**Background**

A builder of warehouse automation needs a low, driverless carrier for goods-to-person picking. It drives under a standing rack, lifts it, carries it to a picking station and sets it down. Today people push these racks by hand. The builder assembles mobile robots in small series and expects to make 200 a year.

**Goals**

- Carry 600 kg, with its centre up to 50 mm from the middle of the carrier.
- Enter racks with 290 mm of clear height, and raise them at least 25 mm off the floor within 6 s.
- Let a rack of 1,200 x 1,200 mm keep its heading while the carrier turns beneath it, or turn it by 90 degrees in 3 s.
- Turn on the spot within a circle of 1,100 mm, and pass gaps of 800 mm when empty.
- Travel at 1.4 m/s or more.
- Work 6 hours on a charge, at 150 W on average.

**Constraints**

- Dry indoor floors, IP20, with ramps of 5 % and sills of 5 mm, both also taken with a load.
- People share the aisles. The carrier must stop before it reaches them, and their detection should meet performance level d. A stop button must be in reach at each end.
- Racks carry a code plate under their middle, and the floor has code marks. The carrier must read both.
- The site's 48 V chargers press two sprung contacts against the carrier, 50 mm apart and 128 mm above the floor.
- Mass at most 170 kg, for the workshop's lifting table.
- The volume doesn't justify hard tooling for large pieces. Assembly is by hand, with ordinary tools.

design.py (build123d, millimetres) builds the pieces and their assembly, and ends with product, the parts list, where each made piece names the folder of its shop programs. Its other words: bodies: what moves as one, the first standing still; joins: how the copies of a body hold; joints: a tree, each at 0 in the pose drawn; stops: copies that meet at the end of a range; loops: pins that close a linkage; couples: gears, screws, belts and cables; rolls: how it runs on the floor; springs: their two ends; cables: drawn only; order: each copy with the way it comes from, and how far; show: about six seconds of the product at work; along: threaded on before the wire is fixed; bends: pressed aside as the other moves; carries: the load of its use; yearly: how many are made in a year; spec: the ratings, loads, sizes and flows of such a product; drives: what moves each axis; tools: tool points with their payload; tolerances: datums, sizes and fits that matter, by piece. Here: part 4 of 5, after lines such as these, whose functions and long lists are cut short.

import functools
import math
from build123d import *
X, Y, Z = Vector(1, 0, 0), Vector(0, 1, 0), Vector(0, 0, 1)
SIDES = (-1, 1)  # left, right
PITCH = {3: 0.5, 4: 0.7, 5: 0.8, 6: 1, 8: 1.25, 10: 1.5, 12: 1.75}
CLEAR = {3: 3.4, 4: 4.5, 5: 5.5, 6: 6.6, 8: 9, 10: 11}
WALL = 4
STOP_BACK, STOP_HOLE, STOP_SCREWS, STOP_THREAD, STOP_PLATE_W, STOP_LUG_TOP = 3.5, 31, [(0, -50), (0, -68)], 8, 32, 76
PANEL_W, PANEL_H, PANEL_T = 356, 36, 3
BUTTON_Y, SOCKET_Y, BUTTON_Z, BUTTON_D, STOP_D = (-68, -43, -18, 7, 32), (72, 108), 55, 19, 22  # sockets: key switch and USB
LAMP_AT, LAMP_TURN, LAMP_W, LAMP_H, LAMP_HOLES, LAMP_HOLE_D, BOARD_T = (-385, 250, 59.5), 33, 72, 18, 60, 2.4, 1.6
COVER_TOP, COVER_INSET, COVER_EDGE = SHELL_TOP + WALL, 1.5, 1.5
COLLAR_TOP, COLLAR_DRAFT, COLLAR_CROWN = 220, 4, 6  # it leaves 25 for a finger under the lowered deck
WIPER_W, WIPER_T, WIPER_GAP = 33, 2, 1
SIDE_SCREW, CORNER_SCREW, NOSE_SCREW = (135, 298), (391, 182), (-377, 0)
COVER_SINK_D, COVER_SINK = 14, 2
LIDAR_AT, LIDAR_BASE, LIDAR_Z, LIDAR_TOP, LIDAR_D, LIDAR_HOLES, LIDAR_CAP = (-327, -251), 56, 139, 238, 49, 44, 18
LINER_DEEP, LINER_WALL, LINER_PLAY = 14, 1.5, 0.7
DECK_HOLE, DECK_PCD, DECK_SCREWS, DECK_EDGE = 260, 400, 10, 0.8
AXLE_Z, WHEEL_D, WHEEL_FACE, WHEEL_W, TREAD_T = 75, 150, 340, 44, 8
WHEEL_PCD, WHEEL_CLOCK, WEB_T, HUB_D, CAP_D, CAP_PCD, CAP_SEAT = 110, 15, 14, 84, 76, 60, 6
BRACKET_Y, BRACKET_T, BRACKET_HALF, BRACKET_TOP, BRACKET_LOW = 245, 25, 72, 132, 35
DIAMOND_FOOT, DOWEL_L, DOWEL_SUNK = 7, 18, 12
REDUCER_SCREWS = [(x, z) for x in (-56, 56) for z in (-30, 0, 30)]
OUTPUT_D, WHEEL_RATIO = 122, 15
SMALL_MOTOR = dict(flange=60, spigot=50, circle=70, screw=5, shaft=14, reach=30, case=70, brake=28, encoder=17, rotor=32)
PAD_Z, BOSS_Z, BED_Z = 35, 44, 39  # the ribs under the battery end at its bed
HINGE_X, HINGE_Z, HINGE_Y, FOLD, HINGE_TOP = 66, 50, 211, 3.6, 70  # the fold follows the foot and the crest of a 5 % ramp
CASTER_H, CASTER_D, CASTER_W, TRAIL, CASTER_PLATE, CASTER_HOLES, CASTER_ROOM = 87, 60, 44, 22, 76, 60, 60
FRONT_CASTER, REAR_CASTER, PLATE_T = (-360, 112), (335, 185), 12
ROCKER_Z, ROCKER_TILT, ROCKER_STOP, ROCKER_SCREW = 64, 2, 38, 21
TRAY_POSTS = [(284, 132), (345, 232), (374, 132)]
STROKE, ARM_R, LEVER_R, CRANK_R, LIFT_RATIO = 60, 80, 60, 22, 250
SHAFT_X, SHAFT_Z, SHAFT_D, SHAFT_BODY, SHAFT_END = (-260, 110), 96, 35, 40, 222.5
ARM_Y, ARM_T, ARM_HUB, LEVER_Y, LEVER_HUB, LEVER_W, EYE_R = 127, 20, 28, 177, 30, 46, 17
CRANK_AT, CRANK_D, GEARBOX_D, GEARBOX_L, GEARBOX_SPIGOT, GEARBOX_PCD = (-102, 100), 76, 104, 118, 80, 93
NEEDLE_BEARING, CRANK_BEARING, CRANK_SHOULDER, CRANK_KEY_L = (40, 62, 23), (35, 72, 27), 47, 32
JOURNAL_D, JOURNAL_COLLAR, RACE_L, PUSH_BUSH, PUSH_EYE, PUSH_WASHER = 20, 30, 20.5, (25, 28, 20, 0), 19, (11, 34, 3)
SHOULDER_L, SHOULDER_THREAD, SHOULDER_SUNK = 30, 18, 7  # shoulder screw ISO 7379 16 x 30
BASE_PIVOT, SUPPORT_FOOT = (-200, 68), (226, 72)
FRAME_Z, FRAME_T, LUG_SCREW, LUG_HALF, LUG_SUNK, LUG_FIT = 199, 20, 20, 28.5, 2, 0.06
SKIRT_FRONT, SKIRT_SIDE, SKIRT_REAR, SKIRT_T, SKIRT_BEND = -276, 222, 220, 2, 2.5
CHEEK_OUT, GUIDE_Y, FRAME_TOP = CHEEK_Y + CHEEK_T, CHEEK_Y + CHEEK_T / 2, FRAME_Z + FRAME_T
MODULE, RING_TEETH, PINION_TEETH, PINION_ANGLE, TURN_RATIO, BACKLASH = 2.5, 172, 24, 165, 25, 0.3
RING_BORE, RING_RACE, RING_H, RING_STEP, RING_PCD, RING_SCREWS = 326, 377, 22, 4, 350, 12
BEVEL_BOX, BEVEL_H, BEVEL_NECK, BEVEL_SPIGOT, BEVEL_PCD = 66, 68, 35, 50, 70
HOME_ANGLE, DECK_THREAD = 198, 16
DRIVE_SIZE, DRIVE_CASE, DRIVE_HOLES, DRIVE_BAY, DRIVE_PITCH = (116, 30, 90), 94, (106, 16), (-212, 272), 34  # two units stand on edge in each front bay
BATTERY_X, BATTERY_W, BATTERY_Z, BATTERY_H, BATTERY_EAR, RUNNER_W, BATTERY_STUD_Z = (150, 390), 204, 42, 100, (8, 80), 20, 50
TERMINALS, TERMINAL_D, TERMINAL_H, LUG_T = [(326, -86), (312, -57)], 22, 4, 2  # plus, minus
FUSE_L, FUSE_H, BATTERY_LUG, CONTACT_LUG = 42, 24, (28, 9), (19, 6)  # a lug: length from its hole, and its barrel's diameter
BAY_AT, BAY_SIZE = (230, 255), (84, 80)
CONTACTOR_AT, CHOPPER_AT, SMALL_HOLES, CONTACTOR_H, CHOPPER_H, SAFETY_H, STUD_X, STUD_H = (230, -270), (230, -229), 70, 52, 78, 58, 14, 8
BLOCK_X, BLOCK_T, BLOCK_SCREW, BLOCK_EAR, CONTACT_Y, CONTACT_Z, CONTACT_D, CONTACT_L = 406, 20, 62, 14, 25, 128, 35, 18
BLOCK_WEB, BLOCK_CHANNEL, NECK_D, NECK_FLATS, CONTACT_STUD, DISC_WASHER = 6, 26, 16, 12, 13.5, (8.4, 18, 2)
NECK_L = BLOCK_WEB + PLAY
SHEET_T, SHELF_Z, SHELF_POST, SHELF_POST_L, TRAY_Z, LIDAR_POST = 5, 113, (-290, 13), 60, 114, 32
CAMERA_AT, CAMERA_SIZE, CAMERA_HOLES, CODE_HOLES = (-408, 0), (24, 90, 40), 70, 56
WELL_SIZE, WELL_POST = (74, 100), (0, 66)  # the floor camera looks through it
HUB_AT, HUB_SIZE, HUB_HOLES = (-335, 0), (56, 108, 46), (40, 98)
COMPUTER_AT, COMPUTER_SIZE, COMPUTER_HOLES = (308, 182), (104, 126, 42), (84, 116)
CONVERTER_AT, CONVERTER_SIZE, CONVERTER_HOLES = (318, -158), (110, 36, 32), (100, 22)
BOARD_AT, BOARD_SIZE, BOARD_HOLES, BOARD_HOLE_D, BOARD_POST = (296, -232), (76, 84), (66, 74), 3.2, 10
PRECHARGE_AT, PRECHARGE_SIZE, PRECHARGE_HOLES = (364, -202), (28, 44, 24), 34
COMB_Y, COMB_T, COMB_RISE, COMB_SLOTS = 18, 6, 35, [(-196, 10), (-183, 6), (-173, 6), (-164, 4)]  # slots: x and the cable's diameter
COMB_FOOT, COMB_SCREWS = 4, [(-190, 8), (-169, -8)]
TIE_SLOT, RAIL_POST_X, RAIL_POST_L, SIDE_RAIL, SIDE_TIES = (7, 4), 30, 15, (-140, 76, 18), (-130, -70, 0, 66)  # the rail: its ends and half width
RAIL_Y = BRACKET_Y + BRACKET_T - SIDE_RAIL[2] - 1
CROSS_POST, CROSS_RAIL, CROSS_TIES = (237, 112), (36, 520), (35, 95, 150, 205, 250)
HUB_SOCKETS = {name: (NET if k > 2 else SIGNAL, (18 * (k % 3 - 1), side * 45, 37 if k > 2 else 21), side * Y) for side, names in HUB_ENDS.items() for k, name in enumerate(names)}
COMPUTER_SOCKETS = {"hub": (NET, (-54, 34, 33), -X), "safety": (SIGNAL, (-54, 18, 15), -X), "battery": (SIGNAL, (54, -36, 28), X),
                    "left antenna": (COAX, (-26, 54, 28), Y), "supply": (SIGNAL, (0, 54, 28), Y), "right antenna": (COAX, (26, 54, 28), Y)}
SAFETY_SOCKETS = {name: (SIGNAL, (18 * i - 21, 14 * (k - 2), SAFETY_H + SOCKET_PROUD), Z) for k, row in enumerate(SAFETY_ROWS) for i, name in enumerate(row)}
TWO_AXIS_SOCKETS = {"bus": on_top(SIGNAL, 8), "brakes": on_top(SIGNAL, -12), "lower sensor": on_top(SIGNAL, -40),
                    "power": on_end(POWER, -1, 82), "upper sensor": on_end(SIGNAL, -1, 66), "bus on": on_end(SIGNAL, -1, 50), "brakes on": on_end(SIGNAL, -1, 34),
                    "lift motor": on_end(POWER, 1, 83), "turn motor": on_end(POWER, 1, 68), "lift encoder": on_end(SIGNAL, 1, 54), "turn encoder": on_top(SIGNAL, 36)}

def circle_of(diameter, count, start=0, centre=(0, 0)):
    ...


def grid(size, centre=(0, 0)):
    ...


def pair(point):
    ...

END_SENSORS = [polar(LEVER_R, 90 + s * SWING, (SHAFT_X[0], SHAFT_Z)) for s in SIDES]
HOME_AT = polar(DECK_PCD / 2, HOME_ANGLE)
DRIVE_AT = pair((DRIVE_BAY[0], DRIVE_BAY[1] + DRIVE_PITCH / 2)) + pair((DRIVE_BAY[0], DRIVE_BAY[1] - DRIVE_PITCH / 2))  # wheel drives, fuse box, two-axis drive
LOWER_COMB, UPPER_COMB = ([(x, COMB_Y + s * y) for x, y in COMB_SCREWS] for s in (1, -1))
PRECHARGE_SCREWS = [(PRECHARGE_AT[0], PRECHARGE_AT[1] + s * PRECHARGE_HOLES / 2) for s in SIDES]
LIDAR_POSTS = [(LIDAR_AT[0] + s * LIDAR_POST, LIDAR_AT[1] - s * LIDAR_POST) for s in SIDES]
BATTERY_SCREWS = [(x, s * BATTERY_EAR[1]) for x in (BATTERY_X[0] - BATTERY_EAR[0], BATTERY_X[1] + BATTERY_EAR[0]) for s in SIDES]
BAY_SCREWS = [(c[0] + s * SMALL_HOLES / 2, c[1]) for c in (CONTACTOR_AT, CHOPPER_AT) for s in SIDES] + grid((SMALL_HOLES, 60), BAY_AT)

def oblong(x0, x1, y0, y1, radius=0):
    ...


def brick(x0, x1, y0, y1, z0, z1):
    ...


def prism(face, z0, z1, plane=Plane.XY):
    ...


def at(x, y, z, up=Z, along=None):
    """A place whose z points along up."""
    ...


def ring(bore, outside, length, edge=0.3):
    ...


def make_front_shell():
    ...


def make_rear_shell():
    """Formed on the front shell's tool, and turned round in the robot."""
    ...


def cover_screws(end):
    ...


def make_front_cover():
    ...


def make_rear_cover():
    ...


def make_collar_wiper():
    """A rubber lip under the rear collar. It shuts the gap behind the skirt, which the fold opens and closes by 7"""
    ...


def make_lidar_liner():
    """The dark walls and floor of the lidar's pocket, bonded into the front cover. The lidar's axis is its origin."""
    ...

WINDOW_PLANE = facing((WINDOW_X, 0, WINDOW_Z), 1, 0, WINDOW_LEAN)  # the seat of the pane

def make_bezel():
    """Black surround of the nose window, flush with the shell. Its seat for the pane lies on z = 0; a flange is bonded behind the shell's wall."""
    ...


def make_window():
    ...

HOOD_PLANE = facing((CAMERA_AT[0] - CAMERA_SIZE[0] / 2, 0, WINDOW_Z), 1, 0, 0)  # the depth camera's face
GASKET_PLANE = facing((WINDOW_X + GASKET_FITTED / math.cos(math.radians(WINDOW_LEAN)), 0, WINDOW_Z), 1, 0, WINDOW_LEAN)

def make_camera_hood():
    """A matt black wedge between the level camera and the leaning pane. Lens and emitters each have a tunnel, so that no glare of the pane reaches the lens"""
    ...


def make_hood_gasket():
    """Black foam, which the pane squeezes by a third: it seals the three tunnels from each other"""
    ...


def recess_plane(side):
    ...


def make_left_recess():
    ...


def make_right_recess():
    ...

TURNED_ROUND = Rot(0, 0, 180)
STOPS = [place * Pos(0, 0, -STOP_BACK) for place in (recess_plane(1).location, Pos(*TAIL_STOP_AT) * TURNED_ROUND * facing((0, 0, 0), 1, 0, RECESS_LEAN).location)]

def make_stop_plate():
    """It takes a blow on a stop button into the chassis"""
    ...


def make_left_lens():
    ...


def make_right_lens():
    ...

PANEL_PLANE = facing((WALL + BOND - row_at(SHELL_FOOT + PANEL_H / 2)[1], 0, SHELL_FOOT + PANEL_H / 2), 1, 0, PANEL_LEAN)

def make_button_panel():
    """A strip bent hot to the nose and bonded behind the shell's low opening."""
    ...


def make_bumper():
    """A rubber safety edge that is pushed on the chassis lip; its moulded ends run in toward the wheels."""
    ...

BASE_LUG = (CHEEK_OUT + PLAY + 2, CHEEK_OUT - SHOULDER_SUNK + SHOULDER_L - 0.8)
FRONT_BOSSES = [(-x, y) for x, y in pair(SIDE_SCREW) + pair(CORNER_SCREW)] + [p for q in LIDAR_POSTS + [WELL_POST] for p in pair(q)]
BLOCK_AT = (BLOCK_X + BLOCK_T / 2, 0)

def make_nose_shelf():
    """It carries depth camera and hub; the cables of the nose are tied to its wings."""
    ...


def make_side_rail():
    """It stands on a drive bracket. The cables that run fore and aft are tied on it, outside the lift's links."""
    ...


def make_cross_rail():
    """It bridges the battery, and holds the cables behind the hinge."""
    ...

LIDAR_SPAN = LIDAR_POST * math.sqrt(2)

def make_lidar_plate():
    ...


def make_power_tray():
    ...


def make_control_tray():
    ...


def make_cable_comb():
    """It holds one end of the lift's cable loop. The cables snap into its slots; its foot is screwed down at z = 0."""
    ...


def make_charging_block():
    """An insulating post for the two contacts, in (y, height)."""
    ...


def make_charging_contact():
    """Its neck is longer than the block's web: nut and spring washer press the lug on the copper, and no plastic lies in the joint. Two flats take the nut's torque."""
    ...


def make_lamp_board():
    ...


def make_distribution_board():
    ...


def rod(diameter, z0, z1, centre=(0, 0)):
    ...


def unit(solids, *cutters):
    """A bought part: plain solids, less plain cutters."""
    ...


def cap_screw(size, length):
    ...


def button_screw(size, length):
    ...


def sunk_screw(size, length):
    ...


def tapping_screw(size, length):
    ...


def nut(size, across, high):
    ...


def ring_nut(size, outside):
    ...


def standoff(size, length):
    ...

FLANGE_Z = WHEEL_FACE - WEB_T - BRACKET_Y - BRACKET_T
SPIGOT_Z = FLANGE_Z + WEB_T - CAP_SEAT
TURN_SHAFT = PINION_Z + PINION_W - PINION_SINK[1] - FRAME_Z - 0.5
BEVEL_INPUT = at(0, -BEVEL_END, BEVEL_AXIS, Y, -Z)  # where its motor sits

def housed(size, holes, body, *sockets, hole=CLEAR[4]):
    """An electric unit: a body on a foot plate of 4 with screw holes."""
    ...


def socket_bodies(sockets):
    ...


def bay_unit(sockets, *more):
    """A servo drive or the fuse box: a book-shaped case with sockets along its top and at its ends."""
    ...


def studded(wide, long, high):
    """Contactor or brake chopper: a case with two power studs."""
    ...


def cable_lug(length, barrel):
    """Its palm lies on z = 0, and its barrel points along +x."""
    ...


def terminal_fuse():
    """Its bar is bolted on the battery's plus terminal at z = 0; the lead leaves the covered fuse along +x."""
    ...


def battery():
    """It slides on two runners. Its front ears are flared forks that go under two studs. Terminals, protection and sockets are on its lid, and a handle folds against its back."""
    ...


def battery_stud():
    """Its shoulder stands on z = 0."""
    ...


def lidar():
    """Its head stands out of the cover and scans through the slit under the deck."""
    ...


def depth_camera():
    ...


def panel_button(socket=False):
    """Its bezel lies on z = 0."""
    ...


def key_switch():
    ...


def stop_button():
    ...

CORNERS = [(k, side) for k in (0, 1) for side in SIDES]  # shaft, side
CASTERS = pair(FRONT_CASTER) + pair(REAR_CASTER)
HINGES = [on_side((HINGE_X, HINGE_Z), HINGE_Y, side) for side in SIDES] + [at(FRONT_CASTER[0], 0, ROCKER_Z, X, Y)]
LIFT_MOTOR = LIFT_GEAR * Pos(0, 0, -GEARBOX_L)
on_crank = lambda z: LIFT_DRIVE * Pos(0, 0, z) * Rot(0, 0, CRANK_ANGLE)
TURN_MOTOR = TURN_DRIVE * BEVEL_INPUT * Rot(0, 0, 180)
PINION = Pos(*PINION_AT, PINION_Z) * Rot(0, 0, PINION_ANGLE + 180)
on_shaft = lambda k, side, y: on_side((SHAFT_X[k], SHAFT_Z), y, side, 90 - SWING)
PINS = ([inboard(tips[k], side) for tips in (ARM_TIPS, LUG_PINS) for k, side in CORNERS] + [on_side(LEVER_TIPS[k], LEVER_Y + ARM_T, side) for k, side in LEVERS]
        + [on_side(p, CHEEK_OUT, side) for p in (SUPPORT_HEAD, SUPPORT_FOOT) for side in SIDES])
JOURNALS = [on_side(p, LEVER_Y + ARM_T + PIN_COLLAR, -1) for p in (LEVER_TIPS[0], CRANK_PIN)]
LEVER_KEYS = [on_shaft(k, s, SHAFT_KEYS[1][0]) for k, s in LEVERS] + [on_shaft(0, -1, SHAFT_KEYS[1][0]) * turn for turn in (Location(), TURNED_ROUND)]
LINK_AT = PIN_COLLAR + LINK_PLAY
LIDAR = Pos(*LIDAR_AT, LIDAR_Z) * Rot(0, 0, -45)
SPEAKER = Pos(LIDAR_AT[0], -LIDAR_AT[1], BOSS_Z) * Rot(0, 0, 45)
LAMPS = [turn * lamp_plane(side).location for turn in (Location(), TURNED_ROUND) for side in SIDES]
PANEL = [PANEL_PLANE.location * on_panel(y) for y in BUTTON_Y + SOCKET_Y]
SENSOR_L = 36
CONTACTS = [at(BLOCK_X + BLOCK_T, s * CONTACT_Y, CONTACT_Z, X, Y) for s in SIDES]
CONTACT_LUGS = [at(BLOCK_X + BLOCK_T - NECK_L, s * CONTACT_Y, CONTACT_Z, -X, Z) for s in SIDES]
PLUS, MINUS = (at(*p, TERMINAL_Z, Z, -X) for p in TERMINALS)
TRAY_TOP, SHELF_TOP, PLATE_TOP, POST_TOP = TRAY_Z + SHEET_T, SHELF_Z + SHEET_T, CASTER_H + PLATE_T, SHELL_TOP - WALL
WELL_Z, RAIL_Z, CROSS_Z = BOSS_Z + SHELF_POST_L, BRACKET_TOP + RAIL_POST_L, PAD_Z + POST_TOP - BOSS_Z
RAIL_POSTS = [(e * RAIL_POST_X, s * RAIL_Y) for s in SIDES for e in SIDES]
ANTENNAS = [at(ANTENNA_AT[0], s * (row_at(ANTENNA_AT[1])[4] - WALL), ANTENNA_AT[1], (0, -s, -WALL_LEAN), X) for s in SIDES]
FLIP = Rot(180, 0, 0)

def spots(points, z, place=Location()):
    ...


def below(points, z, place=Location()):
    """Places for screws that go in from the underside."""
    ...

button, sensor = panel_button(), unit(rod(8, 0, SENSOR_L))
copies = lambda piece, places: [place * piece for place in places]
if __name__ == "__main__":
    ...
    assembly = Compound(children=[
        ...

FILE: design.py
        Pos(*DRIVE_AT[3], PAD_Z) * bay_unit(TWO_AXIS_SOCKETS),  # Two-axis drive-1
        *copies(cap_screw(4, 12), spots([p for c in DRIVE_AT for p in grid(DRIVE_HOLES, c)], PAD_Z + 4)),  # Drive screw
        Pos(0, 0, BATTERY_Z) * battery(),  # Battery-1
        *copies(battery_stud(), spots(BATTERY_SCREWS[:2], BATTERY_STUD_Z)),  # Battery stud
        *copies(cap_screw(6, 16), spots(BATTERY_SCREWS[2:], BATTERY_Z + 4)),  # Battery screw
        *copies(make_cable_comb(), [Pos(0, COMB_Y, PAD_Z), Pos(0, COMB_Y, FRAME_Z) * FLIP]),  # Cable comb
        *copies(cap_screw(4, 12), spots(LOWER_COMB, PAD_Z + COMB_FOOT) + below(UPPER_COMB, FRAME_Z - COMB_FOOT)),  # Comb screw
        *copies(standoff(5, RAIL_POST_L), spots(RAIL_POSTS, BRACKET_TOP)),  # Rail post
        *copies(make_side_rail(), spots(pair((0, RAIL_Y)), RAIL_Z)),  # Side rail
        Pos(CROSS_POST[0], 0, CROSS_Z) * make_cross_rail(),  # Cross rail-1
        *copies(sunk_screw(5, 12), spots(RAIL_POSTS, RAIL_Z + SHEET_T) + spots(pair(CROSS_POST), CROSS_Z + SHEET_T)),  # Rail screw
        Pos(*CONTACTOR_AT, PAD_Z) * studded(46, 50, CONTACTOR_H),  # Contactor-1
        Pos(*CHOPPER_AT, PAD_Z) * studded(26, 58, CHOPPER_H),  # Brake chopper-1
        PLUS * terminal_fuse(),  # Main fuse-1
        MINUS * cable_lug(*BATTERY_LUG),  # Battery lug-1
        *copies(cap_screw(8, 16), [p * Pos(0, 0, LUG_T + DISC_WASHER[2]) for p in (PLUS, MINUS)]),  # Terminal screw
        Pos(*BAY_AT, PAD_Z) * housed((80, 74, SAFETY_H), grid((SMALL_HOLES, 60)), (58, 74), *socket_bodies(SAFETY_SOCKETS)),  # Safety controller-1
        *copies(cap_screw(4, 12), spots(BAY_SCREWS, PAD_Z + 4)),  # Bay screw
        at(BLOCK_X, 0, BATTERY_Z, X, Y) * make_charging_block(),  # Charging block-1
        *copies(unit([rod(8.9, -BLOCK_EAR, 0), rod(13, 0, 1)], rod(6.4, -BLOCK_EAR, 1)), spots(pair((BLOCK_AT[0], BLOCK_SCREW)), BATTERY_Z + BLOCK_EAR)),  # Block sleeve
        *copies(cap_screw(6, 25), spots(pair((BLOCK_AT[0], BLOCK_SCREW)), BATTERY_Z + BLOCK_EAR + 1)),  # Block screw
        *copies(make_charging_contact(), CONTACTS),  # Charging contact
        *copies(cable_lug(*CONTACT_LUG), CONTACT_LUGS),  # Contact lug
        *copies(ring(*DISC_WASHER), [p * Pos(0, 0, LUG_T) for p in (*CONTACT_LUGS, PLUS, MINUS)]),  # Terminal washer
        *copies(nut(8, 13, 6.8), [p * Pos(0, 0, LUG_T + DISC_WASHER[2]) for p in CONTACT_LUGS]),  # Contact nut
        *copies(standoff(5, TRAY_Z - PLATE_TOP), spots([(x, s * y) for s in SIDES for x, y in TRAY_POSTS], PLATE_TOP)),  # Tray post
        Pos(0, 0, TRAY_Z) * make_power_tray(),  # Power tray-1
        Pos(0, 0, TRAY_Z) * make_control_tray(),  # Control tray-1
        *copies(sunk_screw(5, 12), spots([(x, s * y) for s in SIDES for x, y in TRAY_POSTS], TRAY_TOP)),  # Tray screw
        Pos(*COMPUTER_AT, TRAY_TOP) * housed(COMPUTER_SIZE, grid(COMPUTER_HOLES), (104, 104), *socket_bodies(COMPUTER_SOCKETS)),  # Computer-1
        Pos(*CONVERTER_AT, TRAY_TOP) * housed(CONVERTER_SIZE, grid(CONVERTER_HOLES), (88, 36), *[brick(e * 44, e * 46, -15, 15, 14, 28) for e in SIDES]),  # Converter-1
        Pos(*HUB_AT, SHELF_TOP) * housed(HUB_SIZE, grid(HUB_HOLES), (56, 86), *socket_bodies(HUB_SOCKETS)),  # Sensor hub-1
        Pos(*PRECHARGE_AT, TRAY_TOP) * housed(PRECHARGE_SIZE, pair((0, PRECHARGE_HOLES / 2)), (PRECHARGE_SIZE[0], 25)),  # Precharge relay-1
        *copies(cap_screw(4, 10), spots(grid(COMPUTER_HOLES, COMPUTER_AT) + grid(CONVERTER_HOLES, CONVERTER_AT), TRAY_TOP + 4) + spots(grid(HUB_HOLES, HUB_AT), SHELF_TOP + 4) + spots(PRECHARGE_SCREWS, TRAY_TOP + 4)),  # Unit screw
        *copies(standoff(3, BOARD_POST), spots(grid(BOARD_HOLES, BOARD_AT), TRAY_TOP)),  # Board post
        Pos(*BOARD_AT, TRAY_TOP + BOARD_POST) * make_distribution_board(),  # Distribution board-1
        *copies(cap_screw(3, 6), spots(grid(BOARD_HOLES, BOARD_AT), TRAY_TOP + BOARD_POST + BOARD_T)),  # Board screw
        *copies(standoff(5, SHELF_POST_L), spots(pair(SHELF_POST), SHELF_Z - SHELF_POST_L) + spots([NOSE_SCREW], SHELF_TOP) + spots(pair(WELL_POST), BOSS_Z)),  # Shelf post
        Pos(0, 0, SHELF_Z) * make_nose_shelf(),  # Nose shelf-1
        Pos(*CAMERA_AT, SHELF_TOP) * depth_camera(),  # Depth camera-1
        *copies(cap_screw(4, 10), below(pair((CAMERA_AT[0], CAMERA_HOLES / 2)), SHELF_Z)),  # Depth camera screw
        HOOD_PLANE.location * make_camera_hood(),  # Camera hood-1
        GASKET_PLANE.location * make_hood_gasket(),  # Hood gasket-1
        *copies(standoff(5, LIDAR_Z - SHEET_T - BOSS_Z), spots(LIDAR_POSTS, BOSS_Z)),  # Lidar post
        LIDAR * Pos(0, 0, -SHEET_T) * make_lidar_plate(),  # Lidar plate-1
        LIDAR * lidar(),  # Lidar-1
        *copies(cap_screw(3, 10), spots(grid((LIDAR_HOLES, LIDAR_HOLES)), 5, LIDAR)),  # Lidar screw
        SPEAKER * housed((2 * LIDAR_SPAN + 14, 36, 40), [(s * LIDAR_SPAN, 0) for s in SIDES], (56, 36), hole=CLEAR[5]),  # Speaker-1
        *copies(cap_screw(5, 12), spots(pair(SHELF_POST), SHELF_TOP) + spots(LIDAR_POSTS, LIDAR_Z) + spots([(x, -y) for x, y in LIDAR_POSTS], BOSS_Z + 4) + spots(pair(WELL_POST), WELL_Z + SHEET_T)),  # Mount screw
        *copies(standoff(5, POST_TOP - BOSS_Z), spots(FRONT_BOSSES[:4] + pair(SIDE_SCREW), BOSS_Z) + spots(pair(CROSS_POST), PAD_Z)),  # Shell post
        *copies(standoff(5, POST_TOP - PLATE_TOP), spots(pair(CORNER_SCREW), PLATE_TOP)),  # Tail post
        Location() * make_front_shell(),  # Front shell-1
        TURNED_ROUND * make_rear_shell(),  # Rear shell-1
        WINDOW_PLANE.location * make_bezel(),  # Nose bezel-1
        WINDOW_PLANE.location * make_window(),  # Nose window-1
        recess_plane(-1).location * make_left_recess(),  # Left recess-1
        recess_plane(1).location * make_right_recess(),  # Right recess-1
        *copies(make_stop_plate(), [p * Pos(0, 0, -SHEET_T) for p in STOPS]),  # Stop plate
        *copies(button_screw(5, 12), [p for stop in STOPS for p in spots(STOP_SCREWS, 0, stop)]),  # Stop plate screw
        *copies(stop_button(), STOPS),  # Emergency stop button
        *copies(ring_nut(STOP_D, 28), [p * Pos(0, 0, -SHEET_T - 4) for p in STOPS]),  # Stop button nut
        PANEL_PLANE.location * make_button_panel(),  # Button panel-1
        *copies(button, [PANEL[0], PANEL[4]]),  # Lit button
        *copies(button, PANEL[1:4]),  # Push button
        PANEL[5] * key_switch(),  # Key switch-1
        PANEL[6] * panel_button(socket=True),  # Service socket-1
        *copies(ring_nut(BUTTON_D, 24), [p * Pos(0, 0, -PANEL_T - 4.07) for p in PANEL]),  # Button nut
        *copies(make_left_lens(), LAMPS[::2]),  # Left lens
        *copies(make_right_lens(), LAMPS[1::2]),  # Right lens
        *copies(make_lamp_board(), [p * Pos(0, 0, -BOARD_T) for p in LAMPS]),  # Lamp board
        *copies(tapping_screw(2.2, 6.5), [p for lamp in LAMPS for p in below([(s * LAMP_HOLES / 2, 0) for s in SIDES], -BOARD_T, lamp)]),  # Lamp screw
        *copies(unit(prism(oblong(-35, 35, -10, 10, 2), 0, 2)), ANTENNAS),  # Antenna
        *copies(make_bumper(), [Location(), TURNED_ROUND]),  # Bumper strip
        Location() * make_front_cover(),  # Front cover-1
        Pos(*LIDAR_AT, COVER_TOP - LINER_DEEP) * make_lidar_liner(),  # Lidar liner-1
        Location() * make_rear_cover(),  # Rear cover-1
        Pos(SKIRT_REAR + SKIRT_T + WIPER_GAP, 0, COLLAR_TOP - WALL - WIPER_T) * make_collar_wiper(),  # Collar wiper-1
        *copies(button_screw(5, 16), spots(cover_screws(-1)[:4] + cover_screws(1), COVER_TOP - COVER_SINK)),  # Cover screw
        Pos(*NOSE_SCREW, COVER_TOP - COVER_SINK) * button_screw(5, 12),  # Nose screw-1
    ])


# ---------------------------------------------------------------- product

def c(name, *numbers):
    return [f"{name}-{k}" for k in numbers]


def run(name, first, last):
    return c(name, *range(first, last + 1))


def batch(name, count, k):
    """The k-th batch of copies, counted from 1."""
    return run(name, count * (k - 1) + 1, count * k)


def thread(male, size, z0, z1, points=((0, 0),), pitch=None, place=Location()):
    spot = lambda u, v, z: list((place * Pos(u, v, z)).position)
    return [{"male": male, "d": size, "pitch": pitch or PITCH[size], "from": spot(u, v, z0), "to": spot(u, v, z1)} for u, v in points]


def made(name, material, finish, **more):
    return {name: {"folder": name.lower().replace(" ", "_"), "material": material, "finish": finish, **more}}


def bought(name, what, finish=None, material=None, grams=None, threads=None, **more):
    return {name: {key: value for key, value in dict(bought=what, finish=finish, material=material, grams=grams, threads=threads, **more).items() if value}}


def post(name, size, length):
    threads = thread(True, size, 0, -size - 3 * (size > 3) - 1) + thread(False, size, length, length - min(12, length - 2))
    return bought(name, f"hexagon standoff M{size} x {length:g}, male and female", "zinc steel", "steel", threads=threads)


ALU, CAST, STEEL, C45, ALLOY, TURNING = "aluminium 6061-T6", "aluminium A356", "structural steel S355", "steel C45", "alloy steel 42CrMo4", "free-cutting steel 11SMnPb30"
BLACK, DARK, ZINC = "#1d1d20 plastic", "blackened steel", "zinc steel"
WHEEL_MOTOR = "servo motor 48 V 750 W 3000 rpm 2.4 N m, flange 80, with spring brake 3.2 N m and 17-bit encoder"
SERVO = "servo motor 48 V 400 W 3000 rpm 1.27 N m, flange 60, with spring brake 1.5 N m and 17-bit encoder"
WHEEL_REDUCER = f"planetary wheel reducer {WHEEL_RATIO}:1, 60 N m, with tapered roller bearings and lip seal"
LIFT_GEARBOX = f"planetary gearbox {LIFT_RATIO}:1, 280 N m, 450 N m peak, hollow output 35 H7 with keyway"
TURN_GEARBOX = f"right-angle planetary gearbox {TURN_RATIO}:1, 40 N m"
SLEWING = f"sealed four-point ball slewing ring bearing, outer gear module {MODULE}, {RING_TEETH} teeth"
SHAFT_BEARING = "double-row ball bearing 3007-2RS, 35 x 62 x 20"
CRANK_NEEDLES, CRANK_BALLS = "sealed needle roller bearing NA4908-2RS, 40 x 62 x 23", "double-row ball bearing 3207-2RS, 35 x 72 x 27"
DRY_BUSH = "self-lubricating wrapped bush ISO 3547, PTFE on sintered bronze,"
CASTOR = "twin-wheel swivel castor 60 mm, polyurethane, 250 kg"

MADE = [
    made("Front chassis", CAST, "aluminium"), made("Rear chassis", CAST, "aluminium"), made("Pivot pin", ALLOY, DARK), made("Rocker block", ALU, "aluminium"),
    made("Caster rocker", STEEL, ZINC), made("Caster plate", STEEL, ZINC), made("Drive bracket", ALU, "aluminium"), made("Wheel rim", ALU, "#26262a paint"),
    made("Wheel tread", "TPU", BLACK), made("Hub cap", ALU, "#26262a paint"), made("Wheel arch", "ABS", BLACK), made("Preload spring", "spring steel", DARK),
    made("Fold stud", ALU, "aluminium"), made("Spring bracket", STEEL, ZINC), made("Fold buffer", "rubber NBR", "black rubber"), made("Buffer", "rubber NBR", "black rubber"),
    made("Left cheek", ALU, "aluminium"), made("Right cheek", ALU, "aluminium"), made("Tie bar", ALU, "aluminium"), made("Guide rod", "hardened shaft steel", "steel"),
    made("Rocker shaft", ALLOY, DARK), made("Lift arm", C45, DARK), made("Shaft spacer", TURNING, DARK), made("Rocker lever", ALLOY, DARK), made("Shaft sleeve", TURNING, DARK),
    made("End washer", STEEL, ZINC), made("Drive lever", ALLOY, DARK), made("Crank", ALLOY, DARK), made("Link pin", ALLOY, DARK), made("Lift link", STEEL, ZINC), made("Push link", STEEL, ZINC),
    made("Coupling link", STEEL, ZINC), made("Support link", STEEL, ZINC), made("Stop post", TURNING, ZINC), made("Sensor plate", ALU, "aluminium", threads=thread(False, 8, 0, SHEET_T, END_SENSORS, 1)),
    made("Lift frame", ALU, "#26262a paint", threads=thread(False, 8, 0, FRAME_T, [HOME_AT], 1)), made("Guide sleeve", "phosphor bronze", "bronze"), made("Lift lug", ALU, "aluminium"), made("Pinion", ALLOY, DARK),
    made("Lift skirt", "aluminium 5052-H32", "#26262a paint"), made("Cable comb", "ABS", BLACK), made("Dish", "aluminium 1050-H14", "#26262a paint"), made("Deck", ALU, "#2c2c30 paint"), made("Charging block", "bakelite", BLACK),
    made("Charging contact", "copper", "nickel", threads=thread(True, 8, -NECK_L - LUG_T, -NECK_L - CONTACT_STUD)), made("Power tray", ALU, "aluminium"), made("Control tray", ALU, "aluminium"), made("Distribution board", "FR4", "green"),
    made("Nose shelf", ALU, "aluminium"), made("Lidar plate", ALU, "#26262a paint"), made("Front shell", "ABS", "white plastic"), made("Rear shell", "ABS", "white plastic"),
    made("Nose bezel", "ABS", BLACK), made("Nose window", "acrylic", "#6f7278 plastic"), made("Left recess", "ABS", BLACK), made("Right recess", "ABS", BLACK),
    made("Button panel", "ABS", BLACK), made("Left lens", "PETG", "#d9dcf0 plastic"), made("Right lens", "PETG", "#d9dcf0 plastic"), made("Lamp board", "FR4", "white"),
    made("Front cover", "ABS", BLACK), made("Rear cover", "ABS", BLACK), made("Stop plate", STEEL, ZINC), made("Camera plate", ALU, "aluminium"),
    made("Side rail", ALU, "aluminium"), made("Cross rail", ALU, "aluminium"), made("Lidar liner", "ABS", BLACK), made("Crank housing", ALU, "aluminium"), made("Crank spacer", TURNING, DARK),
    made("Camera hood", "ABS", BLACK), made("Hood gasket", "foam", "black rubber"), made("Collar wiper", "rubber NBR", "black rubber"),
]
# Cap screws are of class 10.9.
SCREWS = {
    "ISO4762 M3x6": ["Board screw", "Light screw"], "ISO4762 M3x10": ["Hub screw", "Dish screw", "Lidar screw"], "ISO4762 M4x8": ["Floor camera screw"], "ISO4762 M4x10": ["Unit screw", "Depth camera screw"],
    "ISO4762 M4x12": ["Comb screw", "Camera screw", "Drive screw", "Bay screw"], "ISO4762 M4x16": ["Sleeve screw"], "ISO4762 M5x12": ["Mount screw"], "ISO4762 M5x16": ["Servo screw", "Turn gearbox screw"],
    "ISO4762 M6x16": ["Wheel screw", "Pinion screw", "Battery screw"], "ISO4762 M6x25": ["Wheel motor screw", "Block screw"], "ISO4762 M6x90": ["Gearbox screw"],
    "ISO4762 M8x16": ["Caster screw", "Terminal screw"], "ISO4762 M8x20": ["Deck screw"], "ISO4762 M8x25": ["Rocker screw", "Plate screw", "Lug screw", "Ring screw"],
    "ISO4762 M8x30": ["Reducer screw"], "ISO4762 M8x50": ["Bracket screw"], "ISO4762 M8x70": ["Post screw", "Spring bracket screw"], "ISO4762 M10x20": ["End screw"],
    "ISO4762 M10x30": ["Journal screw"], "ISO4762 M10x35": ["Tie screw"], "ISO4762 M10x70": ["Fold stud screw"],
    "ISO7380 M5x16": ["Cover screw"], "ISO7380 M5x12": ["Nose screw", "Stop plate screw"], "ISO10642 M3x8": ["Skirt screw"], "ISO10642 M5x12": ["Tray screw", "Rail screw"], "ISO4026 M6x10": ["Pivot set screw"],
    "ISO7380 M4x10": ["Arch screw"], "TAPPING 2.2x6.5": ["Lamp screw"],
}
LOCKED = ["Caster screw", "End screw", "Pinion screw", "Wheel screw", "Hub screw", "Deck screw", "Battery screw", "Pivot set screw", "Drive screw", "Bay screw", "Unit screw",
          "Journal screw", "Sleeve screw", "Skirt screw"]
BOUGHT = [
    *[bought(name, what + " with thread lock" * (name in LOCKED), DARK) for what, names in SCREWS.items() for name in names],
    bought("Dowel", "ISO2338 6x18"), bought("Diamond pin", "stepped diamond locating pin, head 6, foot 7, hardened", "steel", "steel"),
    bought("Link clip", "DIN6799 12"), bought("Sensor nut", "ISO4035 M8x1"), bought("Contact nut", "ISO4032 M8"),
    bought("Block sleeve", "flanged steel sleeve for M6, 14 long", ZINC, "steel"), bought("Pinion washer", "large washer ISO 7093 for M6", ZINC, "steel"),
    bought("Base pivot screw", "shoulder screw ISO 7379, shoulder 16 x 30, thread M12, with thread lock", DARK, "steel", threads=thread(True, 12, -SHOULDER_L, -SHOULDER_L - SHOULDER_THREAD)),
    bought("Pivot bush", "flanged oil-filled bronze bush 20 x 24 x 15", "bronze", "bronze"), bought("Base bush", "flanged oil-filled bronze bush 16 x 20 x 20", "bronze", "bronze"),
    bought("Link bush", DRY_BUSH + " 16 x 18 x 12", "bronze", "bronze"), bought("Push bush", DRY_BUSH + " 25 x 28 x 20", "bronze", "bronze"),
    bought("Journal race", "hardened and ground inner ring IR 20 x 25 x 20.5", "steel", "steel"), bought("Journal washer", "large washer ISO 7094 for M10", ZINC, "steel"),
    bought("Arm key", "parallel key DIN 6885 B 10 x 8 x 20", "steel", "steel"), bought("Lever key", "parallel key DIN 6885 B 10 x 8 x 45", "steel", "steel"),
    bought("Bearing outer ring", SHAFT_BEARING, "steel", "steel", 150), bought("Bearing inner ring", SHAFT_BEARING, "steel", "steel", 90),
    bought("Needle bearing outer ring", CRANK_NEEDLES, "steel", "steel", 160), bought("Needle bearing inner ring", CRANK_NEEDLES, "steel", "steel", 90),
    bought("Crank bearing outer ring", CRANK_BALLS, "steel", "steel", 280), bought("Crank bearing inner ring", CRANK_BALLS, "steel", "steel", 160),
    bought("Crank circlip", "circlip DIN 471 35 x 1.5", DARK, "spring steel"), bought("Crank key", f"parallel key DIN 6885 B 10 x 8 x {CRANK_KEY_L}", "steel", "steel"),
    bought("Contact lug", "tinned copper cable lug 6 mm2, hole 8.4", "nickel", "copper"), bought("Battery lug", "tinned copper cable lug 16 mm2, hole 8.4, with insulating boot", "nickel", "copper"),
    bought("Terminal washer", "conical spring washer DIN 6796 for M8", ZINC, "spring steel"),
    bought("Shaft shim", "shim rings DIN 988 35 x 45, packed at assembly to about 2", "steel", "steel"), bought("Stop sleeve", "rubber hose 15 x 22, cut to length", "black rubber", "rubber"),
    bought("Battery stud", "shoulder screw DIN 923 M6 x 4 with thread lock", ZINC, "steel", threads=thread(True, 6, 0, -9)),
    bought("Caster top", CASTOR, ZINC, "steel", 380), bought("Caster swivel", CASTOR, ZINC, "steel", 360), bought("Caster wheel", CASTOR, "#c0651e plastic", "polyurethane", 360),
    bought("Wheel motor stator", WHEEL_MOTOR, "black paint", "aluminium", 1750), bought("Wheel motor rotor", WHEEL_MOTOR, "steel", "steel", 750),
    bought("Wheel brake", WHEEL_MOTOR, "dark grey paint", "steel", 650), bought("Wheel encoder", WHEEL_MOTOR, BLACK, "plastic", 90),
    bought("Wheel reducer housing", WHEEL_REDUCER, DARK, "steel", 1900, thread(False, 8, 0, 14, REDUCER_SCREWS)),
    bought("Wheel reducer output", WHEEL_REDUCER, DARK, "steel", 1700,
           thread(False, 6, FLANGE_Z, FLANGE_Z - 12, circle_of(WHEEL_PCD, 6)) + thread(False, 3, SPIGOT_Z, SPIGOT_Z - 9, circle_of(CAP_PCD, 6, 30))),
    bought("Wheel reducer input", WHEEL_REDUCER, "steel", "steel", 170),
    bought("Servo stator", SERVO, "black paint", "aluminium", 850), bought("Servo rotor", SERVO, "steel", "steel", 380),
    bought("Servo brake", SERVO, "dark grey paint", "steel", 380), bought("Servo encoder", SERVO, BLACK, "plastic", 60),

    bought("Lift gearbox housing", LIFT_GEARBOX, "aluminium", "steel", 3900,
           thread(False, 6, 0, -14, circle_of(GEARBOX_PCD, 6)) + thread(False, 5, -GEARBOX_L, 12 - GEARBOX_L, circle_of(SMALL_MOTOR["circle"], 4, 45))),
    bought("Lift gearbox output", LIFT_GEARBOX, "steel", "steel", 800),
    bought("Lift gearbox input", LIFT_GEARBOX, "steel", "steel", 250),
    bought("Turn gearbox housing", TURN_GEARBOX, "aluminium", "aluminium", 1300,
           thread(False, 5, 0, -12, circle_of(BEVEL_PCD, 4, 45)) + thread(False, 5, 0, 12, circle_of(SMALL_MOTOR["circle"], 4, 45), place=BEVEL_INPUT)),
    bought("Turn gearbox output", TURN_GEARBOX, "steel", "steel", 280, thread(False, 6, TURN_SHAFT, TURN_SHAFT - 16)), bought("Turn gearbox input", TURN_GEARBOX, "steel", "steel", 200),
    bought("Slewing inner ring", SLEWING, DARK, "steel", 4700), bought("Slewing gear ring", SLEWING, DARK, "steel", 5300, thread(False, 8, RING_STEP + RING_H, RING_STEP + RING_H - DECK_THREAD, circle_of(DECK_PCD, DECK_SCREWS))),
    bought("Inductive sensor", "inductive proximity sensor M8 x 1, 24 V", "nickel", "brass", 20, thread(True, 8, 0, SENSOR_L, pitch=1)),
    bought("Deck camera", "code reading camera 24 V 3 W, Ethernet", "#4a2428 plastic", "aluminium", 170), bought("Floor camera", "code reading camera 24 V 3 W, Ethernet", BLACK, "aluminium", 150),
    bought("Ring light", "LED ring light 24 V 1 W for a code camera", "white plastic", "plastic", 25),
    bought("Depth camera", "time-of-flight depth camera 24 V 6 W, Ethernet", BLACK, "aluminium", 190, thread(False, 4, 0, 8, pair((0, CAMERA_HOLES / 2)))),
    bought("Lidar", "compact lidar scanner 270 degrees, 24 V 4 W, safety-related to PL b, with field output, ready output, field inputs and Ethernet", "#131318 plastic", "plastic", 260),
    bought("Servo drive", "servo drive 48 V 20 A, 60 A peak, CAN, with 24 V logic supply, quick-stop input, safe torque off, encoder output, and a brake output with its own supply and release input", "dark grey paint", "aluminium", 380),
    bought("Two-axis drive", "servo drive for two axes, 48 V 2 x 12 A, 35 A peak, CAN, with 24 V logic supply, quick-stop input, safe torque off, and brake outputs with their own supply", "dark grey paint", "aluminium", 450),
    bought("Fuse box", "covered fuse box 58 V 150 A with plus and minus bars and three 30 A fuses", BLACK, "plastic", 260),
    bought("Precharge relay", "precharge module 48 V: relay and 22 ohm resistor, coil 24 V", BLACK, "plastic", 50),
    bought("Battery", "LiFePO4 battery pack 48 V 20 Ah 960 Wh, 60 A, 160 A for 10 s, with protection (BMS), thermistor, CAN, switch input, a 25 A fused charging inlet, a 5 A fused outlet and a handle", "#27405e paint", "steel", 10500,
           thread(False, 8, BATTERY_H + TERMINAL_H, BATTERY_H + TERMINAL_H - 15, TERMINALS)),
    bought("Contactor", "DC contactor 48 V 100 A with mirror contact, coil 24 V with suppressor", BLACK, "plastic", 400), bought("Main fuse", "battery terminal fuse 60 A 58 V on its bar, with insulating cover", BLACK, "plastic", 90),
    bought("Safety controller", "two-channel safety controller 24 V 3 W with speed and ramp monitor (SS1), and two force-guided relay contacts of 6 A", "yellow plastic", "plastic", 330),
    bought("Brake chopper", "brake chopper for 48 V drives, on at 56 V, with fused 1.5 ohm braking resistor for 2 kJ a stop, and twin minus studs", "aluminium", "aluminium", 300),
    bought("Computer", "navigation computer 24 V 25 W with radio, inertial unit and CAN", "dark grey paint", "aluminium", 800),
    bought("Converter", "DC converter 48 V to 24 V 200 W, fused input, current limited", "aluminium", "aluminium", 300), bought("Sensor hub", "Ethernet and USB hub with inputs and outputs, 24 V 3 W", "grey paint", "aluminium", 220),
    bought("Speaker", "loudspeaker 3 W in a box", BLACK, "plastic", 110), bought("Antenna", "adhesive antenna 2.4 and 5 GHz", BLACK, "plastic", 5),
    bought("Emergency stop button", "emergency stop button 22 mm, two opening contacts, 24 V", "#d3202c plastic", "plastic", 40, thread(True, STOP_D, 0, -12, pitch=1)),
    bought("Stop button nut", "knurled ring nut M22 x 1", BLACK, "plastic", 3, thread(False, STOP_D, 0, 4, pitch=1)),
    bought("Lit button", "push button 19 mm with blue lamp, 24 V", "#5b8fd0 plastic", "stainless steel", 18, thread(True, BUTTON_D, 0, -14, pitch=1)),
    bought("Push button", "push button 19 mm, 24 V", "#55555a plastic", "stainless steel", 18, thread(True, BUTTON_D, 0, -14, pitch=1)),
    bought("Key switch", "key switch 19 mm, 24 V 3 A, two contacts", "#303034 plastic", "stainless steel", 25, thread(True, BUTTON_D, 0, -14, pitch=1)),
    bought("Service socket", "short USB-C panel socket 19 mm, with its lead at right angles", "#303034 plastic", "plastic", 15, thread(True, BUTTON_D, 0, -14, pitch=1)),
    bought("Button nut", "knurled ring nut M19 x 1", "nickel", "brass", 4, thread(False, BUTTON_D, 0, 4, pitch=1)),
    bought("Bumper strip", "rubber safety edge with switch, push-on, made to length", "#232326 plastic", "rubber", 480),
    post("Tray post", 5, TRAY_Z - PLATE_TOP), post("Board post", 3, BOARD_POST), post("Shelf post", 5, SHELF_POST_L), post("Lidar post", 5, LIDAR_Z - SHEET_T - BOSS_Z),
    post("Shell post", 5, POST_TOP - BOSS_Z), post("Tail post", 5, POST_TOP - PLATE_TOP), post("Rail post", 5, RAIL_POST_L),
]
PIECES = {name: words for entry in MADE + BOUGHT for name, words in entry.items()}

HAND = {1: "left", 2: "right"}
CORNER_NAME = {1: "front left", 2: "front right", 3: "rear left", 4: "rear right"}
pinned = lambda *numbers: c("Link pin", *numbers) + c("Link clip", *numbers)
journal_parts = lambda k: [f"Journal {name}-{k}" for name in ("race", "washer", "screw")]


def rocker(k):
    ends = (2 * k - 1, 2 * k)
    return (c("Rocker shaft", k) + [n for name in ("Arm key", "Lift arm", "Bearing inner ring", "Shaft shim", "Shaft spacer", "End washer", "End screw") for n in c(name, *ends)]
            + pinned(*ends))


BODIES = {
    "front half": ["Front chassis-1"],
    "rear half": ["Rear chassis-1", "Battery-1", "Contactor-1", "Main fuse-1", "Brake chopper-1", "Battery lug-1", "Collar wiper-1", "Safety controller-1", "Charging block-1", "Power tray-1", "Control tray-1", "Computer-1", "Converter-1",
                  "Distribution board-1", "Rear shell-1", "Rear cover-1", "Bumper strip-2", "Left lens-2", "Right lens-2", "Precharge relay-1", "Cross rail-1", "Stop plate-2",
                  "Emergency stop button-2", "Stop button nut-2"]
    + [n for name in ("Caster plate", "Fold stud", "Fold stud screw", "Preload spring", "Block sleeve", "Block screw", "Charging contact", "Contact lug", "Contact nut", "Terminal screw", "Tail post", "Antenna", "Battery stud", "Battery screw") for n in c(name, 1, 2)]
    + [n for name in ("Pivot bush", "Fold buffer", "Board post", "Board screw", "Terminal washer") for n in run(name, 1, 4)]
    + [n for name in ("Plate screw", "Tray post", "Tray screw") for n in run(name, 1, 6)] + run("Shell post", 5, 8) + c("Rail screw", 5, 6) + c("Stop plate screw", 3, 4) + c("Unit screw", 13, 14)
    + c("Caster top", 3, 4) + c("Lamp board", 3, 4) + run("Caster screw", 9, 16) + run("Bay screw", 1, 8) + run("Unit screw", 1, 8) + run("Lamp screw", 5, 8) + run("Cover screw", 5, 8) + pinned(13, 14),
    "caster rocker": ["Caster rocker-1", "Rocker block-1"] + c("Pivot bush", 5, 6) + c("Rocker screw", 1, 2) + c("Caster top", 1, 2) + run("Caster screw", 1, 8),
    **{f"{name} swivel": c("Caster swivel", k) for k, name in CORNER_NAME.items()},
    **{f"{name} caster": c("Caster wheel", k) for k, name in CORNER_NAME.items()},
    **{f"{hand} wheel": [f"{n}-{k}" for n in ("Wheel reducer output", "Wheel rim", "Wheel tread", "Hub cap")] + batch("Wheel screw", 6, k) + batch("Hub screw", 6, k) for k, hand in HAND.items()},
    **{f"{hand} rotor": c("Wheel motor rotor", k) + c("Wheel reducer input", k) for k, hand in HAND.items()},
    "lift base": ["Left cheek-1", "Right cheek-1", "Lift gearbox housing-1", "Servo stator-1", "Servo brake-1", "Servo encoder-1", "Sensor plate-1",
                  "Crank housing-1", "Needle bearing outer ring-1", "Crank bearing outer ring-1"]
    + [n for name in ("Tie bar", "Base pivot screw", "Stop post", "Stop sleeve", "Post screw", "Inductive sensor", "Sensor nut") for n in c(name, 1, 2)]
    + [n for name in ("Tie screw", "Guide rod", "Bearing outer ring", "Servo screw") for n in run(name, 1, 4)] + run("Gearbox screw", 1, 6) + run("Buffer", 1, 4) + pinned(11, 12),
    **{f"{hand} support": c("Support link", k) + c("Link bush", 10 + k, 12 + k) for k, hand in HAND.items()},
    "front rocker": rocker(1) + ["Rocker lever-1", "Drive lever-1"] + c("Lever key", 1, 3, 4) + pinned(9) + journal_parts(1),
    "rear rocker": rocker(2) + ["Rocker lever-2", "Lever key-2", "Shaft sleeve-1"] + pinned(10),
    **{f"{name} link": c("Lift link", k) + c("Link bush", k, k + 4) for k, name in CORNER_NAME.items()},
    "coupling link": ["Coupling link-1"] + c("Link bush", 9, 10),
    "push link": ["Push link-1"] + c("Push bush", 1, 2),
    "crank": ["Crank-1", "Lift gearbox output-1", "Needle bearing inner ring-1", "Crank spacer-1", "Crank bearing inner ring-1", "Crank circlip-1", "Crank key-1"] + journal_parts(2),
    "lift rotor": ["Servo rotor-1", "Lift gearbox input-1"],
    "lift frame": ["Lift frame-1", "Slewing inner ring-1", "Turn gearbox housing-1", "Servo stator-2", "Servo brake-2", "Servo encoder-2", "Deck camera-1", "Dish-1", "Ring light-1",
                   "Inductive sensor-3", "Sensor nut-3", "Cable comb-2"] + [n for name in ("Guide sleeve", "Lift lug", "Turn gearbox screw", "Dish screw") for n in run(name, 1, 4)]
    + run("Lug screw", 1, 8) + run("Ring screw", 1, RING_SCREWS) + run("Servo screw", 5, 8) + c("Camera screw", 1, 2) + pinned(5, 6, 7, 8)
    + c("Lift skirt", 1, 2) + run("Skirt screw", 1, 10) + run("Sleeve screw", 1, 16) + c("Comb screw", 3, 4) + ["Dowel-3", "Diamond pin-3"],
    "deck": ["Deck-1", "Slewing gear ring-1", "Dowel-4", "Diamond pin-4"] + run("Deck screw", 1, DECK_SCREWS),
    "pinion": ["Pinion-1", "Turn gearbox output-1", "Pinion washer-1", "Pinion screw-1"],
    "turn rotor": ["Servo rotor-2", "Turn gearbox input-1"],
}

CHEEKS = ["Left cheek-1", "Right cheek-1"]
PIN_HOLDERS = run("Lift arm", 1, 4) + run("Lift lug", 1, 4) + c("Rocker lever", 1, 2) + CHEEKS + ["Rear chassis-1"] * 2
BUSH_HOLDERS = run("Lift link", 1, 4) * 2 + ["Coupling link-1"] * 2 + c("Support link", 1, 2) * 2
locating = lambda *numbers: c("Dowel", *numbers) + c("Diamond pin", *numbers)
joined = lambda how, first, second: [[a, b, how] for a, b in zip(first, second)]
JOINS = (
    joined("press", run("Link pin", 1, 14), PIN_HOLDERS) + joined("press", run("Link bush", 1, 14), BUSH_HOLDERS) + joined("snap", run("Link clip", 1, 14), run("Link pin", 1, 14))
    + joined("press", c("Push bush", 1, 2), ["Push link-1"] * 2) + joined("press", locating(3, 4), ["Lift frame-1", "Slewing gear ring-1"] * 2)
    + joined("press", run("Pivot bush", 1, 6), ["Rear chassis-1"] * 4 + ["Rocker block-1"] * 2) + joined("press", c("Base bush", 1, 2) + locating(1, 2), ["Front chassis-1"] * 6)
    + joined("press", run("Guide rod", 1, 4) + run("Bearing outer ring", 1, 4), CHEEKS * 4)
    + joined("overmould", c("Wheel tread", 1, 2), c("Wheel rim", 1, 2)) + joined("clamp", c("Bumper strip", 1, 2), ["Front chassis-1", "Rear chassis-1"])
    + joined("press", c("Stop sleeve", 1, 2), c("Stop post", 1, 2))  # the sleeves are stretched over their posts
    + joined("glue", run("Fold buffer", 1, 4) + run("Buffer", 1, 4), ["Rear chassis-1"] * 2 + c("Fold stud", 1, 2) + CHEEKS * 2)
    + joined("glue", ["Nose bezel-1", "Left recess-1", "Right recess-1", "Button panel-1", "Left lens-1", "Right lens-1"], ["Front shell-1"] * 6)
    + joined("glue", ["Left lens-2", "Right lens-2", "Antenna-1", "Antenna-2"], ["Rear shell-1"] * 4) + joined("glue", ["Nose window-1", "Lidar liner-1"], ["Nose bezel-1", "Front cover-1"])
    + joined("press", ["Needle bearing outer ring-1", "Crank bearing outer ring-1"], ["Crank housing-1"] * 2) + joined("snap", ["Crank circlip-1"], ["Crank-1"])
    + joined("glue", ["Camera hood-1", "Hood gasket-1", "Collar wiper-1"], ["Depth camera-1", "Camera hood-1", "Rear cover-1"])
)


def hinge(name, on, moves, point, axis=Y, **more):
    return {"name": name, "type": "hinge", "on": on, "moves": moves, "at": list(point), "axis": list(axis), **more}


def loop(first, second, point):
    return {"between": [first, second], "at": list(point), "axis": list(Y)}


xz = lambda point, y=0: (point[0], y, point[1])
pin_at = lambda k: (PINS[k - 1] * Pos(0, 0, LINK_AT + PLATE_T / 2)).position
journal_at = lambda k: (JOURNALS[k - 1] * Pos(0, 0, RACE_L / 2)).position
JOINTS = [
    *[hinge(f"{hand} wheel", "front half", f"{hand} wheel", (0, s * (WHEEL_FACE - WHEEL_W / 2), AXLE_Z), -Y) for s, hand in zip(SIDES, HAND.values())],
    *[hinge(f"{hand} rotor", "front half", f"{hand} rotor", (0, s * BRACKET_Y, AXLE_Z), -Y) for s, hand in zip(SIDES, HAND.values())],
    hinge("chassis fold", "front half", "rear half", HINGES[0].position, range=[-FOLD, FOLD]),
    hinge("caster rocker", "front half", "caster rocker", (FRONT_CASTER[0], 0, ROCKER_Z), X, range=[-ROCKER_TILT, ROCKER_TILT], holds_by="load"),  # the floor sets its tilt
    *[hinge(f"{name} swivel", "caster rocker" if k < 3 else "rear half", f"{name} swivel", (*CASTERS[k - 1], CASTER_H - 8), Z) for k, name in CORNER_NAME.items()],
    *[hinge(f"{name} caster", f"{name} swivel", f"{name} caster", (CASTERS[k - 1][0] + TRAIL, CASTERS[k - 1][1], CASTER_D / 2), -Y) for k, name in CORNER_NAME.items()],
    # The base pivot, the supports, the rockers, the links and the crank don't turn all round; the fold and the stroke limit them
    hinge("base pivot", "front half", "lift base", xz(BASE_PIVOT, -sum(BASE_LUG) / 2)),
    *[hinge(f"{hand} support", "rear half", f"{hand} support", pin_at(12 + k)) for k, hand in HAND.items()],
    {"name": "lift", "type": "slide", "on": "lift base", "moves": "lift frame", "at": [0, 0, FRAME_Z], "axis": list(Z), "range": [0, STROKE]},
    *[hinge(name, "lift base", name, (x, 0, SHAFT_Z), -Y) for name, x in zip(("front rocker", "rear rocker"), SHAFT_X)],
    *[hinge(f"{name} link", "front rocker" if k < 3 else "rear rocker", f"{name} link", pin_at(k)) for k, name in CORNER_NAME.items()],
    hinge("coupling link", "front rocker", "coupling link", pin_at(9)),
    hinge("crank", "lift base", "crank", xz(CRANK_AT, -LEVER_Y), -Y),
    hinge("push link", "crank", "push link", journal_at(2)),
    hinge("lift rotor", "lift base", "lift rotor", LIFT_MOTOR.position, -Y),
    hinge("deck turn", "lift frame", "deck", (0, 0, FRAME_TOP + RING_H / 2), Z),
    hinge("pinion", "lift frame", "pinion", PINION.position, Z),
    hinge("turn rotor", "lift frame", "turn rotor", TURN_MOTOR.position),
]
LOOPS = [
    *[loop(f"{hand} support", "lift base", pin_at(10 + k)) for k, hand in HAND.items()],
    *[loop(f"{name} link", "lift frame", pin_at(4 + k)) for k, name in CORNER_NAME.items()],
    loop("coupling link", "rear rocker", pin_at(10)),
    loop("push link", "front rocker", journal_at(1)),
]
geared = lambda follows, drive, ratio, box: {"follows": follows, "drive": drive, "ratio": ratio, "between": [box.format("input"), box.format("output")], "unit": True}
COUPLES = [
    *[geared(f"{hand} rotor", f"{hand} wheel", WHEEL_RATIO, f"Wheel reducer {{}}-{k}") for k, hand in HAND.items()],
    geared("lift rotor", "crank", LIFT_RATIO, "Lift gearbox {}-1"),
    {"follows": "pinion", "drive": "deck turn", "ratio": -RING_TEETH / PINION_TEETH, "between": ["Pinion-1", "Slewing gear ring-1"]},
    geared("turn rotor", "pinion", TURN_RATIO, "Turn gearbox {}-1"),
]


def put(names, way=None, travel=60, **more):
    step = {"put": [names] if isinstance(names, str) else names, **more}
    return step if way is None else {**step, "from": [round(v, 6) for v in way], "travel": travel}


def group(name, steps, way, travel):
    """What is built aside, and then goes in as one."""
    return [{"group": name, "steps": steps}, put(f"@{name}", way, travel)]


up = lambda place: Plane(place).z_dir
parts = lambda k, *names: [f"{name}-{k}" for name in names]
caster_steps = lambda k: [put(parts(k, "Caster top", "Caster swivel", "Caster wheel"), -Z, 30), put(batch("Caster screw", 4, k), -Z, 90)]
bushed = lambda name, *numbers: [put(name), put(c("Link bush", *numbers), up(PINS[numbers[0] - 1]), 15)]
pressed = lambda *numbers: put(c("Link pin", *numbers), up(PINS[numbers[0] - 1]), 22)
clipped = lambda *numbers: put(c("Link clip", *numbers), -X, 24)


def drive_steps(k, out):
    """A drive goes in from the side, under the lift, and drops on its pins."""
    return [{"group": f"{HAND[k]} drive", "steps": [
        put(f"Drive bracket-{k}"), put(parts(k, "Wheel reducer housing", "Wheel reducer output", "Wheel reducer input"), out, 20), put(batch("Reducer screw", 6, k), -out, 45),
        put(parts(k, "Wheel motor stator", "Wheel motor rotor", "Wheel brake", "Wheel encoder"), -out, 50), put(batch("Wheel motor screw", 4, k), -out, 160),
        put(f"Wheel arch-{k}", path=[list(Z * 24), list(out * 80)]), put(batch("Arch screw", 2, k), out, 80)]},
        put(f"@{HAND[k]} drive", path=[list(Z * (DOWEL_L - DOWEL_SUNK + 0.5)), list(out * 260)]), put(batch("Bracket screw", 2, k), Z, 110)]


def shaft_steps(k):
    steps = [put(f"Rocker shaft-{k}")]
    for n, side in zip((2 * k - 1, 2 * k), SIDES):
        steps += [put(f"Arm key-{n}", Plane(on_shaft(0, 1, 0)).x_dir, 12), *group(f"arm {n}", [put(f"Lift arm-{n}"), pressed(n)], side * Y, 90), put(f"Shaft shim-{n}", side * Y, 70)]
    return group(f"shaft {k}", steps, Y, 100)


def cheek_steps(k, out):
    bearings = [put(parts(n, "Bearing outer ring", "Bearing inner ring"), -out, 25) for n in (k, k + 2)]
    return [put(CHEEKS[k - 1]), *bearings, put(c("Guide rod", k, k + 2), Z, 40), put(c("Buffer", k, k + 2), Z, 110), pressed(10 + k)]


def key_step(n):
    return put(f"Lever key-{n}", Plane(LEVER_KEYS[n - 1]).x_dir, 12)


def lever_steps(k):
    return [key_step(k), *group(f"lever {k}", [put(f"Rocker lever-{k}"), pressed(8 + k)], Y, 55)]


def shaft_end_steps(n, *hub):
    out = CORNERS[n - 1][1] * Y
    return [put(f"Shaft spacer-{n}", out, 60), *hub, put(f"End washer-{n}", out, 20), put(f"End screw-{n}", out, 30)]


def stop_plate_steps(k, *fitted):
    out = up(STOPS[k - 1])
    return [*(group(f"stop {k}", [put(f"Stop plate-{k}"), *fitted], out, 40) if fitted else [put(f"Stop plate-{k}", out, 40)]), put(batch("Stop plate screw", 2, k), out, 30)]


def stop_button_steps(k):
    return [put(f"Emergency stop button-{k}", up(STOPS[k - 1]), 55), put(f"Stop button nut-{k}", path=[list(-up(STOPS[k - 1]) * 18), list(Plane(STOPS[k - 1]).y_dir * 26), list(-up(STOPS[k - 1]) * 30), list(Z * 100)])]


def servo_steps(k, way):
    return [put(parts(k, "Servo stator", "Servo rotor", "Servo brake", "Servo encoder"), way, 40), put(batch("Servo screw", 4, k), way, 130)]


def lamp_steps(end, way):
    steps = []
    for n, name in zip((2 * end - 1, 2 * end), ("Left lens", "Right lens")):
        inward = -up(LAMPS[n - 1])
        steps += group(f"lamp {n}", [put(f"{name}-{end}"), put(f"Lamp board-{n}", inward, 20), put(batch("Lamp screw", 2, n), inward, 15)], way, 40)
    return steps


FRAME_STEPS = [
    put("Lift frame-1"), put(locating(3), Z, 20),
    *[step for n in range(1, 5) for step in group(f"lug {n}", [put(f"Lift lug-{n}"), pressed(4 + n)], -Z, 70)], put(run("Lug screw", 1, 8), Z, 35),
    *group("turn drive", [put(["Turn gearbox housing-1", "Turn gearbox output-1", "Turn gearbox input-1"]), *servo_steps(2, -Y)], -Z, 70), put(run("Turn gearbox screw", 1, 4), Z, 35),
    put("Deck camera-1", -Z, 40), put(c("Camera screw", 1, 2), -Z, 50), put("Inductive sensor-3", -Z, 40), put("Sensor nut-3", -Z, 30), put("Cable comb-2", -Z, 50), put(c("Comb screw", 3, 4), -Z, 60),
]
CRANK_STEPS = [
    put("Crank housing-1"), put(parts(1, "Needle bearing outer ring", "Needle bearing inner ring"), Y, 85), put("Crank spacer-1", Y, 60),
    put(parts(1, "Crank bearing outer ring", "Crank bearing inner ring"), Y, 40), put("Crank-1", -Y, 125), put("Crank circlip-1", Y, 50), put("Crank key-1", Plane(on_crank(0)).x_dir, 12),
]
LIFT_STEPS = [
    *cheek_steps(1, -Y), *group("crank", CRANK_STEPS, Y, 75),
    *group("lift drive", [put(["Lift gearbox housing-1", "Lift gearbox output-1", "Lift gearbox input-1"]), *servo_steps(1, Y)], Y, 40), put(run("Gearbox screw", 1, 6), -Y, 100),
    put(c("Tie bar", 1, 2), Y, 20), put(c("Tie screw", 1, 2), -Y, 40), *shaft_steps(1), *shaft_steps(2),
    *group("right cheek", cheek_steps(2, Y), Y, 70), put(c("Tie screw", 3, 4), Y, 40),
    *shaft_end_steps(1, key_step(3), key_step(4), put("Drive lever-1", -Y, 55)), *shaft_end_steps(2, *lever_steps(1)), *shaft_end_steps(3, put("Shaft sleeve-1", -Y, 55)), *shaft_end_steps(4, *lever_steps(2)),
    put(c("Journal race", 1, 2), -Y, 30), *group("push link", [put("Push link-1"), put(c("Push bush", 1, 2), -Y, 25)], -Y, 40), put(c("Journal washer", 1, 2), -Y, 20), put(c("Journal screw", 1, 2), -Y, 40),
    *group("coupling link", bushed("Coupling link-1", 9, 10), Y, 30), clipped(9, 10),
    put(c("Stop post", 1, 2), Y, 60), put(c("Stop sleeve", 1, 2), Y, 60),
    *group("end sensors", [put("Sensor plate-1"), put(c("Inductive sensor", 1, 2), Y, 20), put(c("Sensor nut", 1, 2), Y, 30)], Y, 30), put(c("Post screw", 1, 2), Y, 80),
    *group("lift frame", FRAME_STEPS, Z, 130),
    *[step for n, (_, s) in enumerate(CORNERS, 1) for step in (*group(f"lift link {n}", bushed(f"Lift link-{n}", n, n + 4), -s * Y, 18), put(c("Link clip", n, n + 4), -X, 24))],
    put(run("Guide sleeve", 1, 4), Z, 110), put(run("Sleeve screw", 1, 16), Z, 40),
]
NOSE_STEPS = [
    put("Front shell-1"), *group("nose window", [put("Nose bezel-1"), put("Nose window-1", WINDOW_PLANE.z_dir, 15)], X, 50), put(["Left recess-1", "Right recess-1"], X, 50),
    *group("button panel", [put("Button panel-1"), *[step for n, (name, place) in enumerate(zip(["Lit button-1", *run("Push button", 1, 3), "Lit button-2", "Key switch-1", "Service socket-1"], PANEL), 1)
                                                     for step in (put(name, up(place), 30), put(f"Button nut-{n}", -up(place), 30))]], X, 40),
    *lamp_steps(1, X),
]
ORDER = [
    put("Front chassis-1"), *[put(f"Base bush-{k}", -s * Y, 25) for k, s in zip(HAND, SIDES)], put(locating(1, 2), Z, 20),
    *group("rear half", [put("Rear chassis-1"), *[put(f"Pivot bush-{n}", up(HINGES[(n - 1) // 2]) * (1 if n % 2 else -1), 16) for n in range(1, 5)], pressed(13), pressed(14)], X, 100),
    *[put(f"Pivot pin-{k}", s * Y, 130) for k, s in zip(HAND, SIDES)], put(c("Pivot set screw", 1, 2), Z, 20),
    *group("caster rocker", [put("Rocker block-1"), put("Pivot bush-5", X, 16), put("Pivot bush-6", -X, 16), put("Caster rocker-1", Z, 20), put(c("Rocker screw", 1, 2), Z, 30), *caster_steps(1), *caster_steps(2)], Z, 110),
    put("Pivot pin-3", -X, 130), put("Pivot set screw-3", Z, 40),
    *[step for k in HAND for step in (*group(f"{HAND[k]} rear caster", [put(f"Caster plate-{k}"), *caster_steps(k + 2)], Z, 110), put(batch("Plate screw", 3, k), Z, 30))],
    put(c("Shelf post", 4, 5), Z, 30),
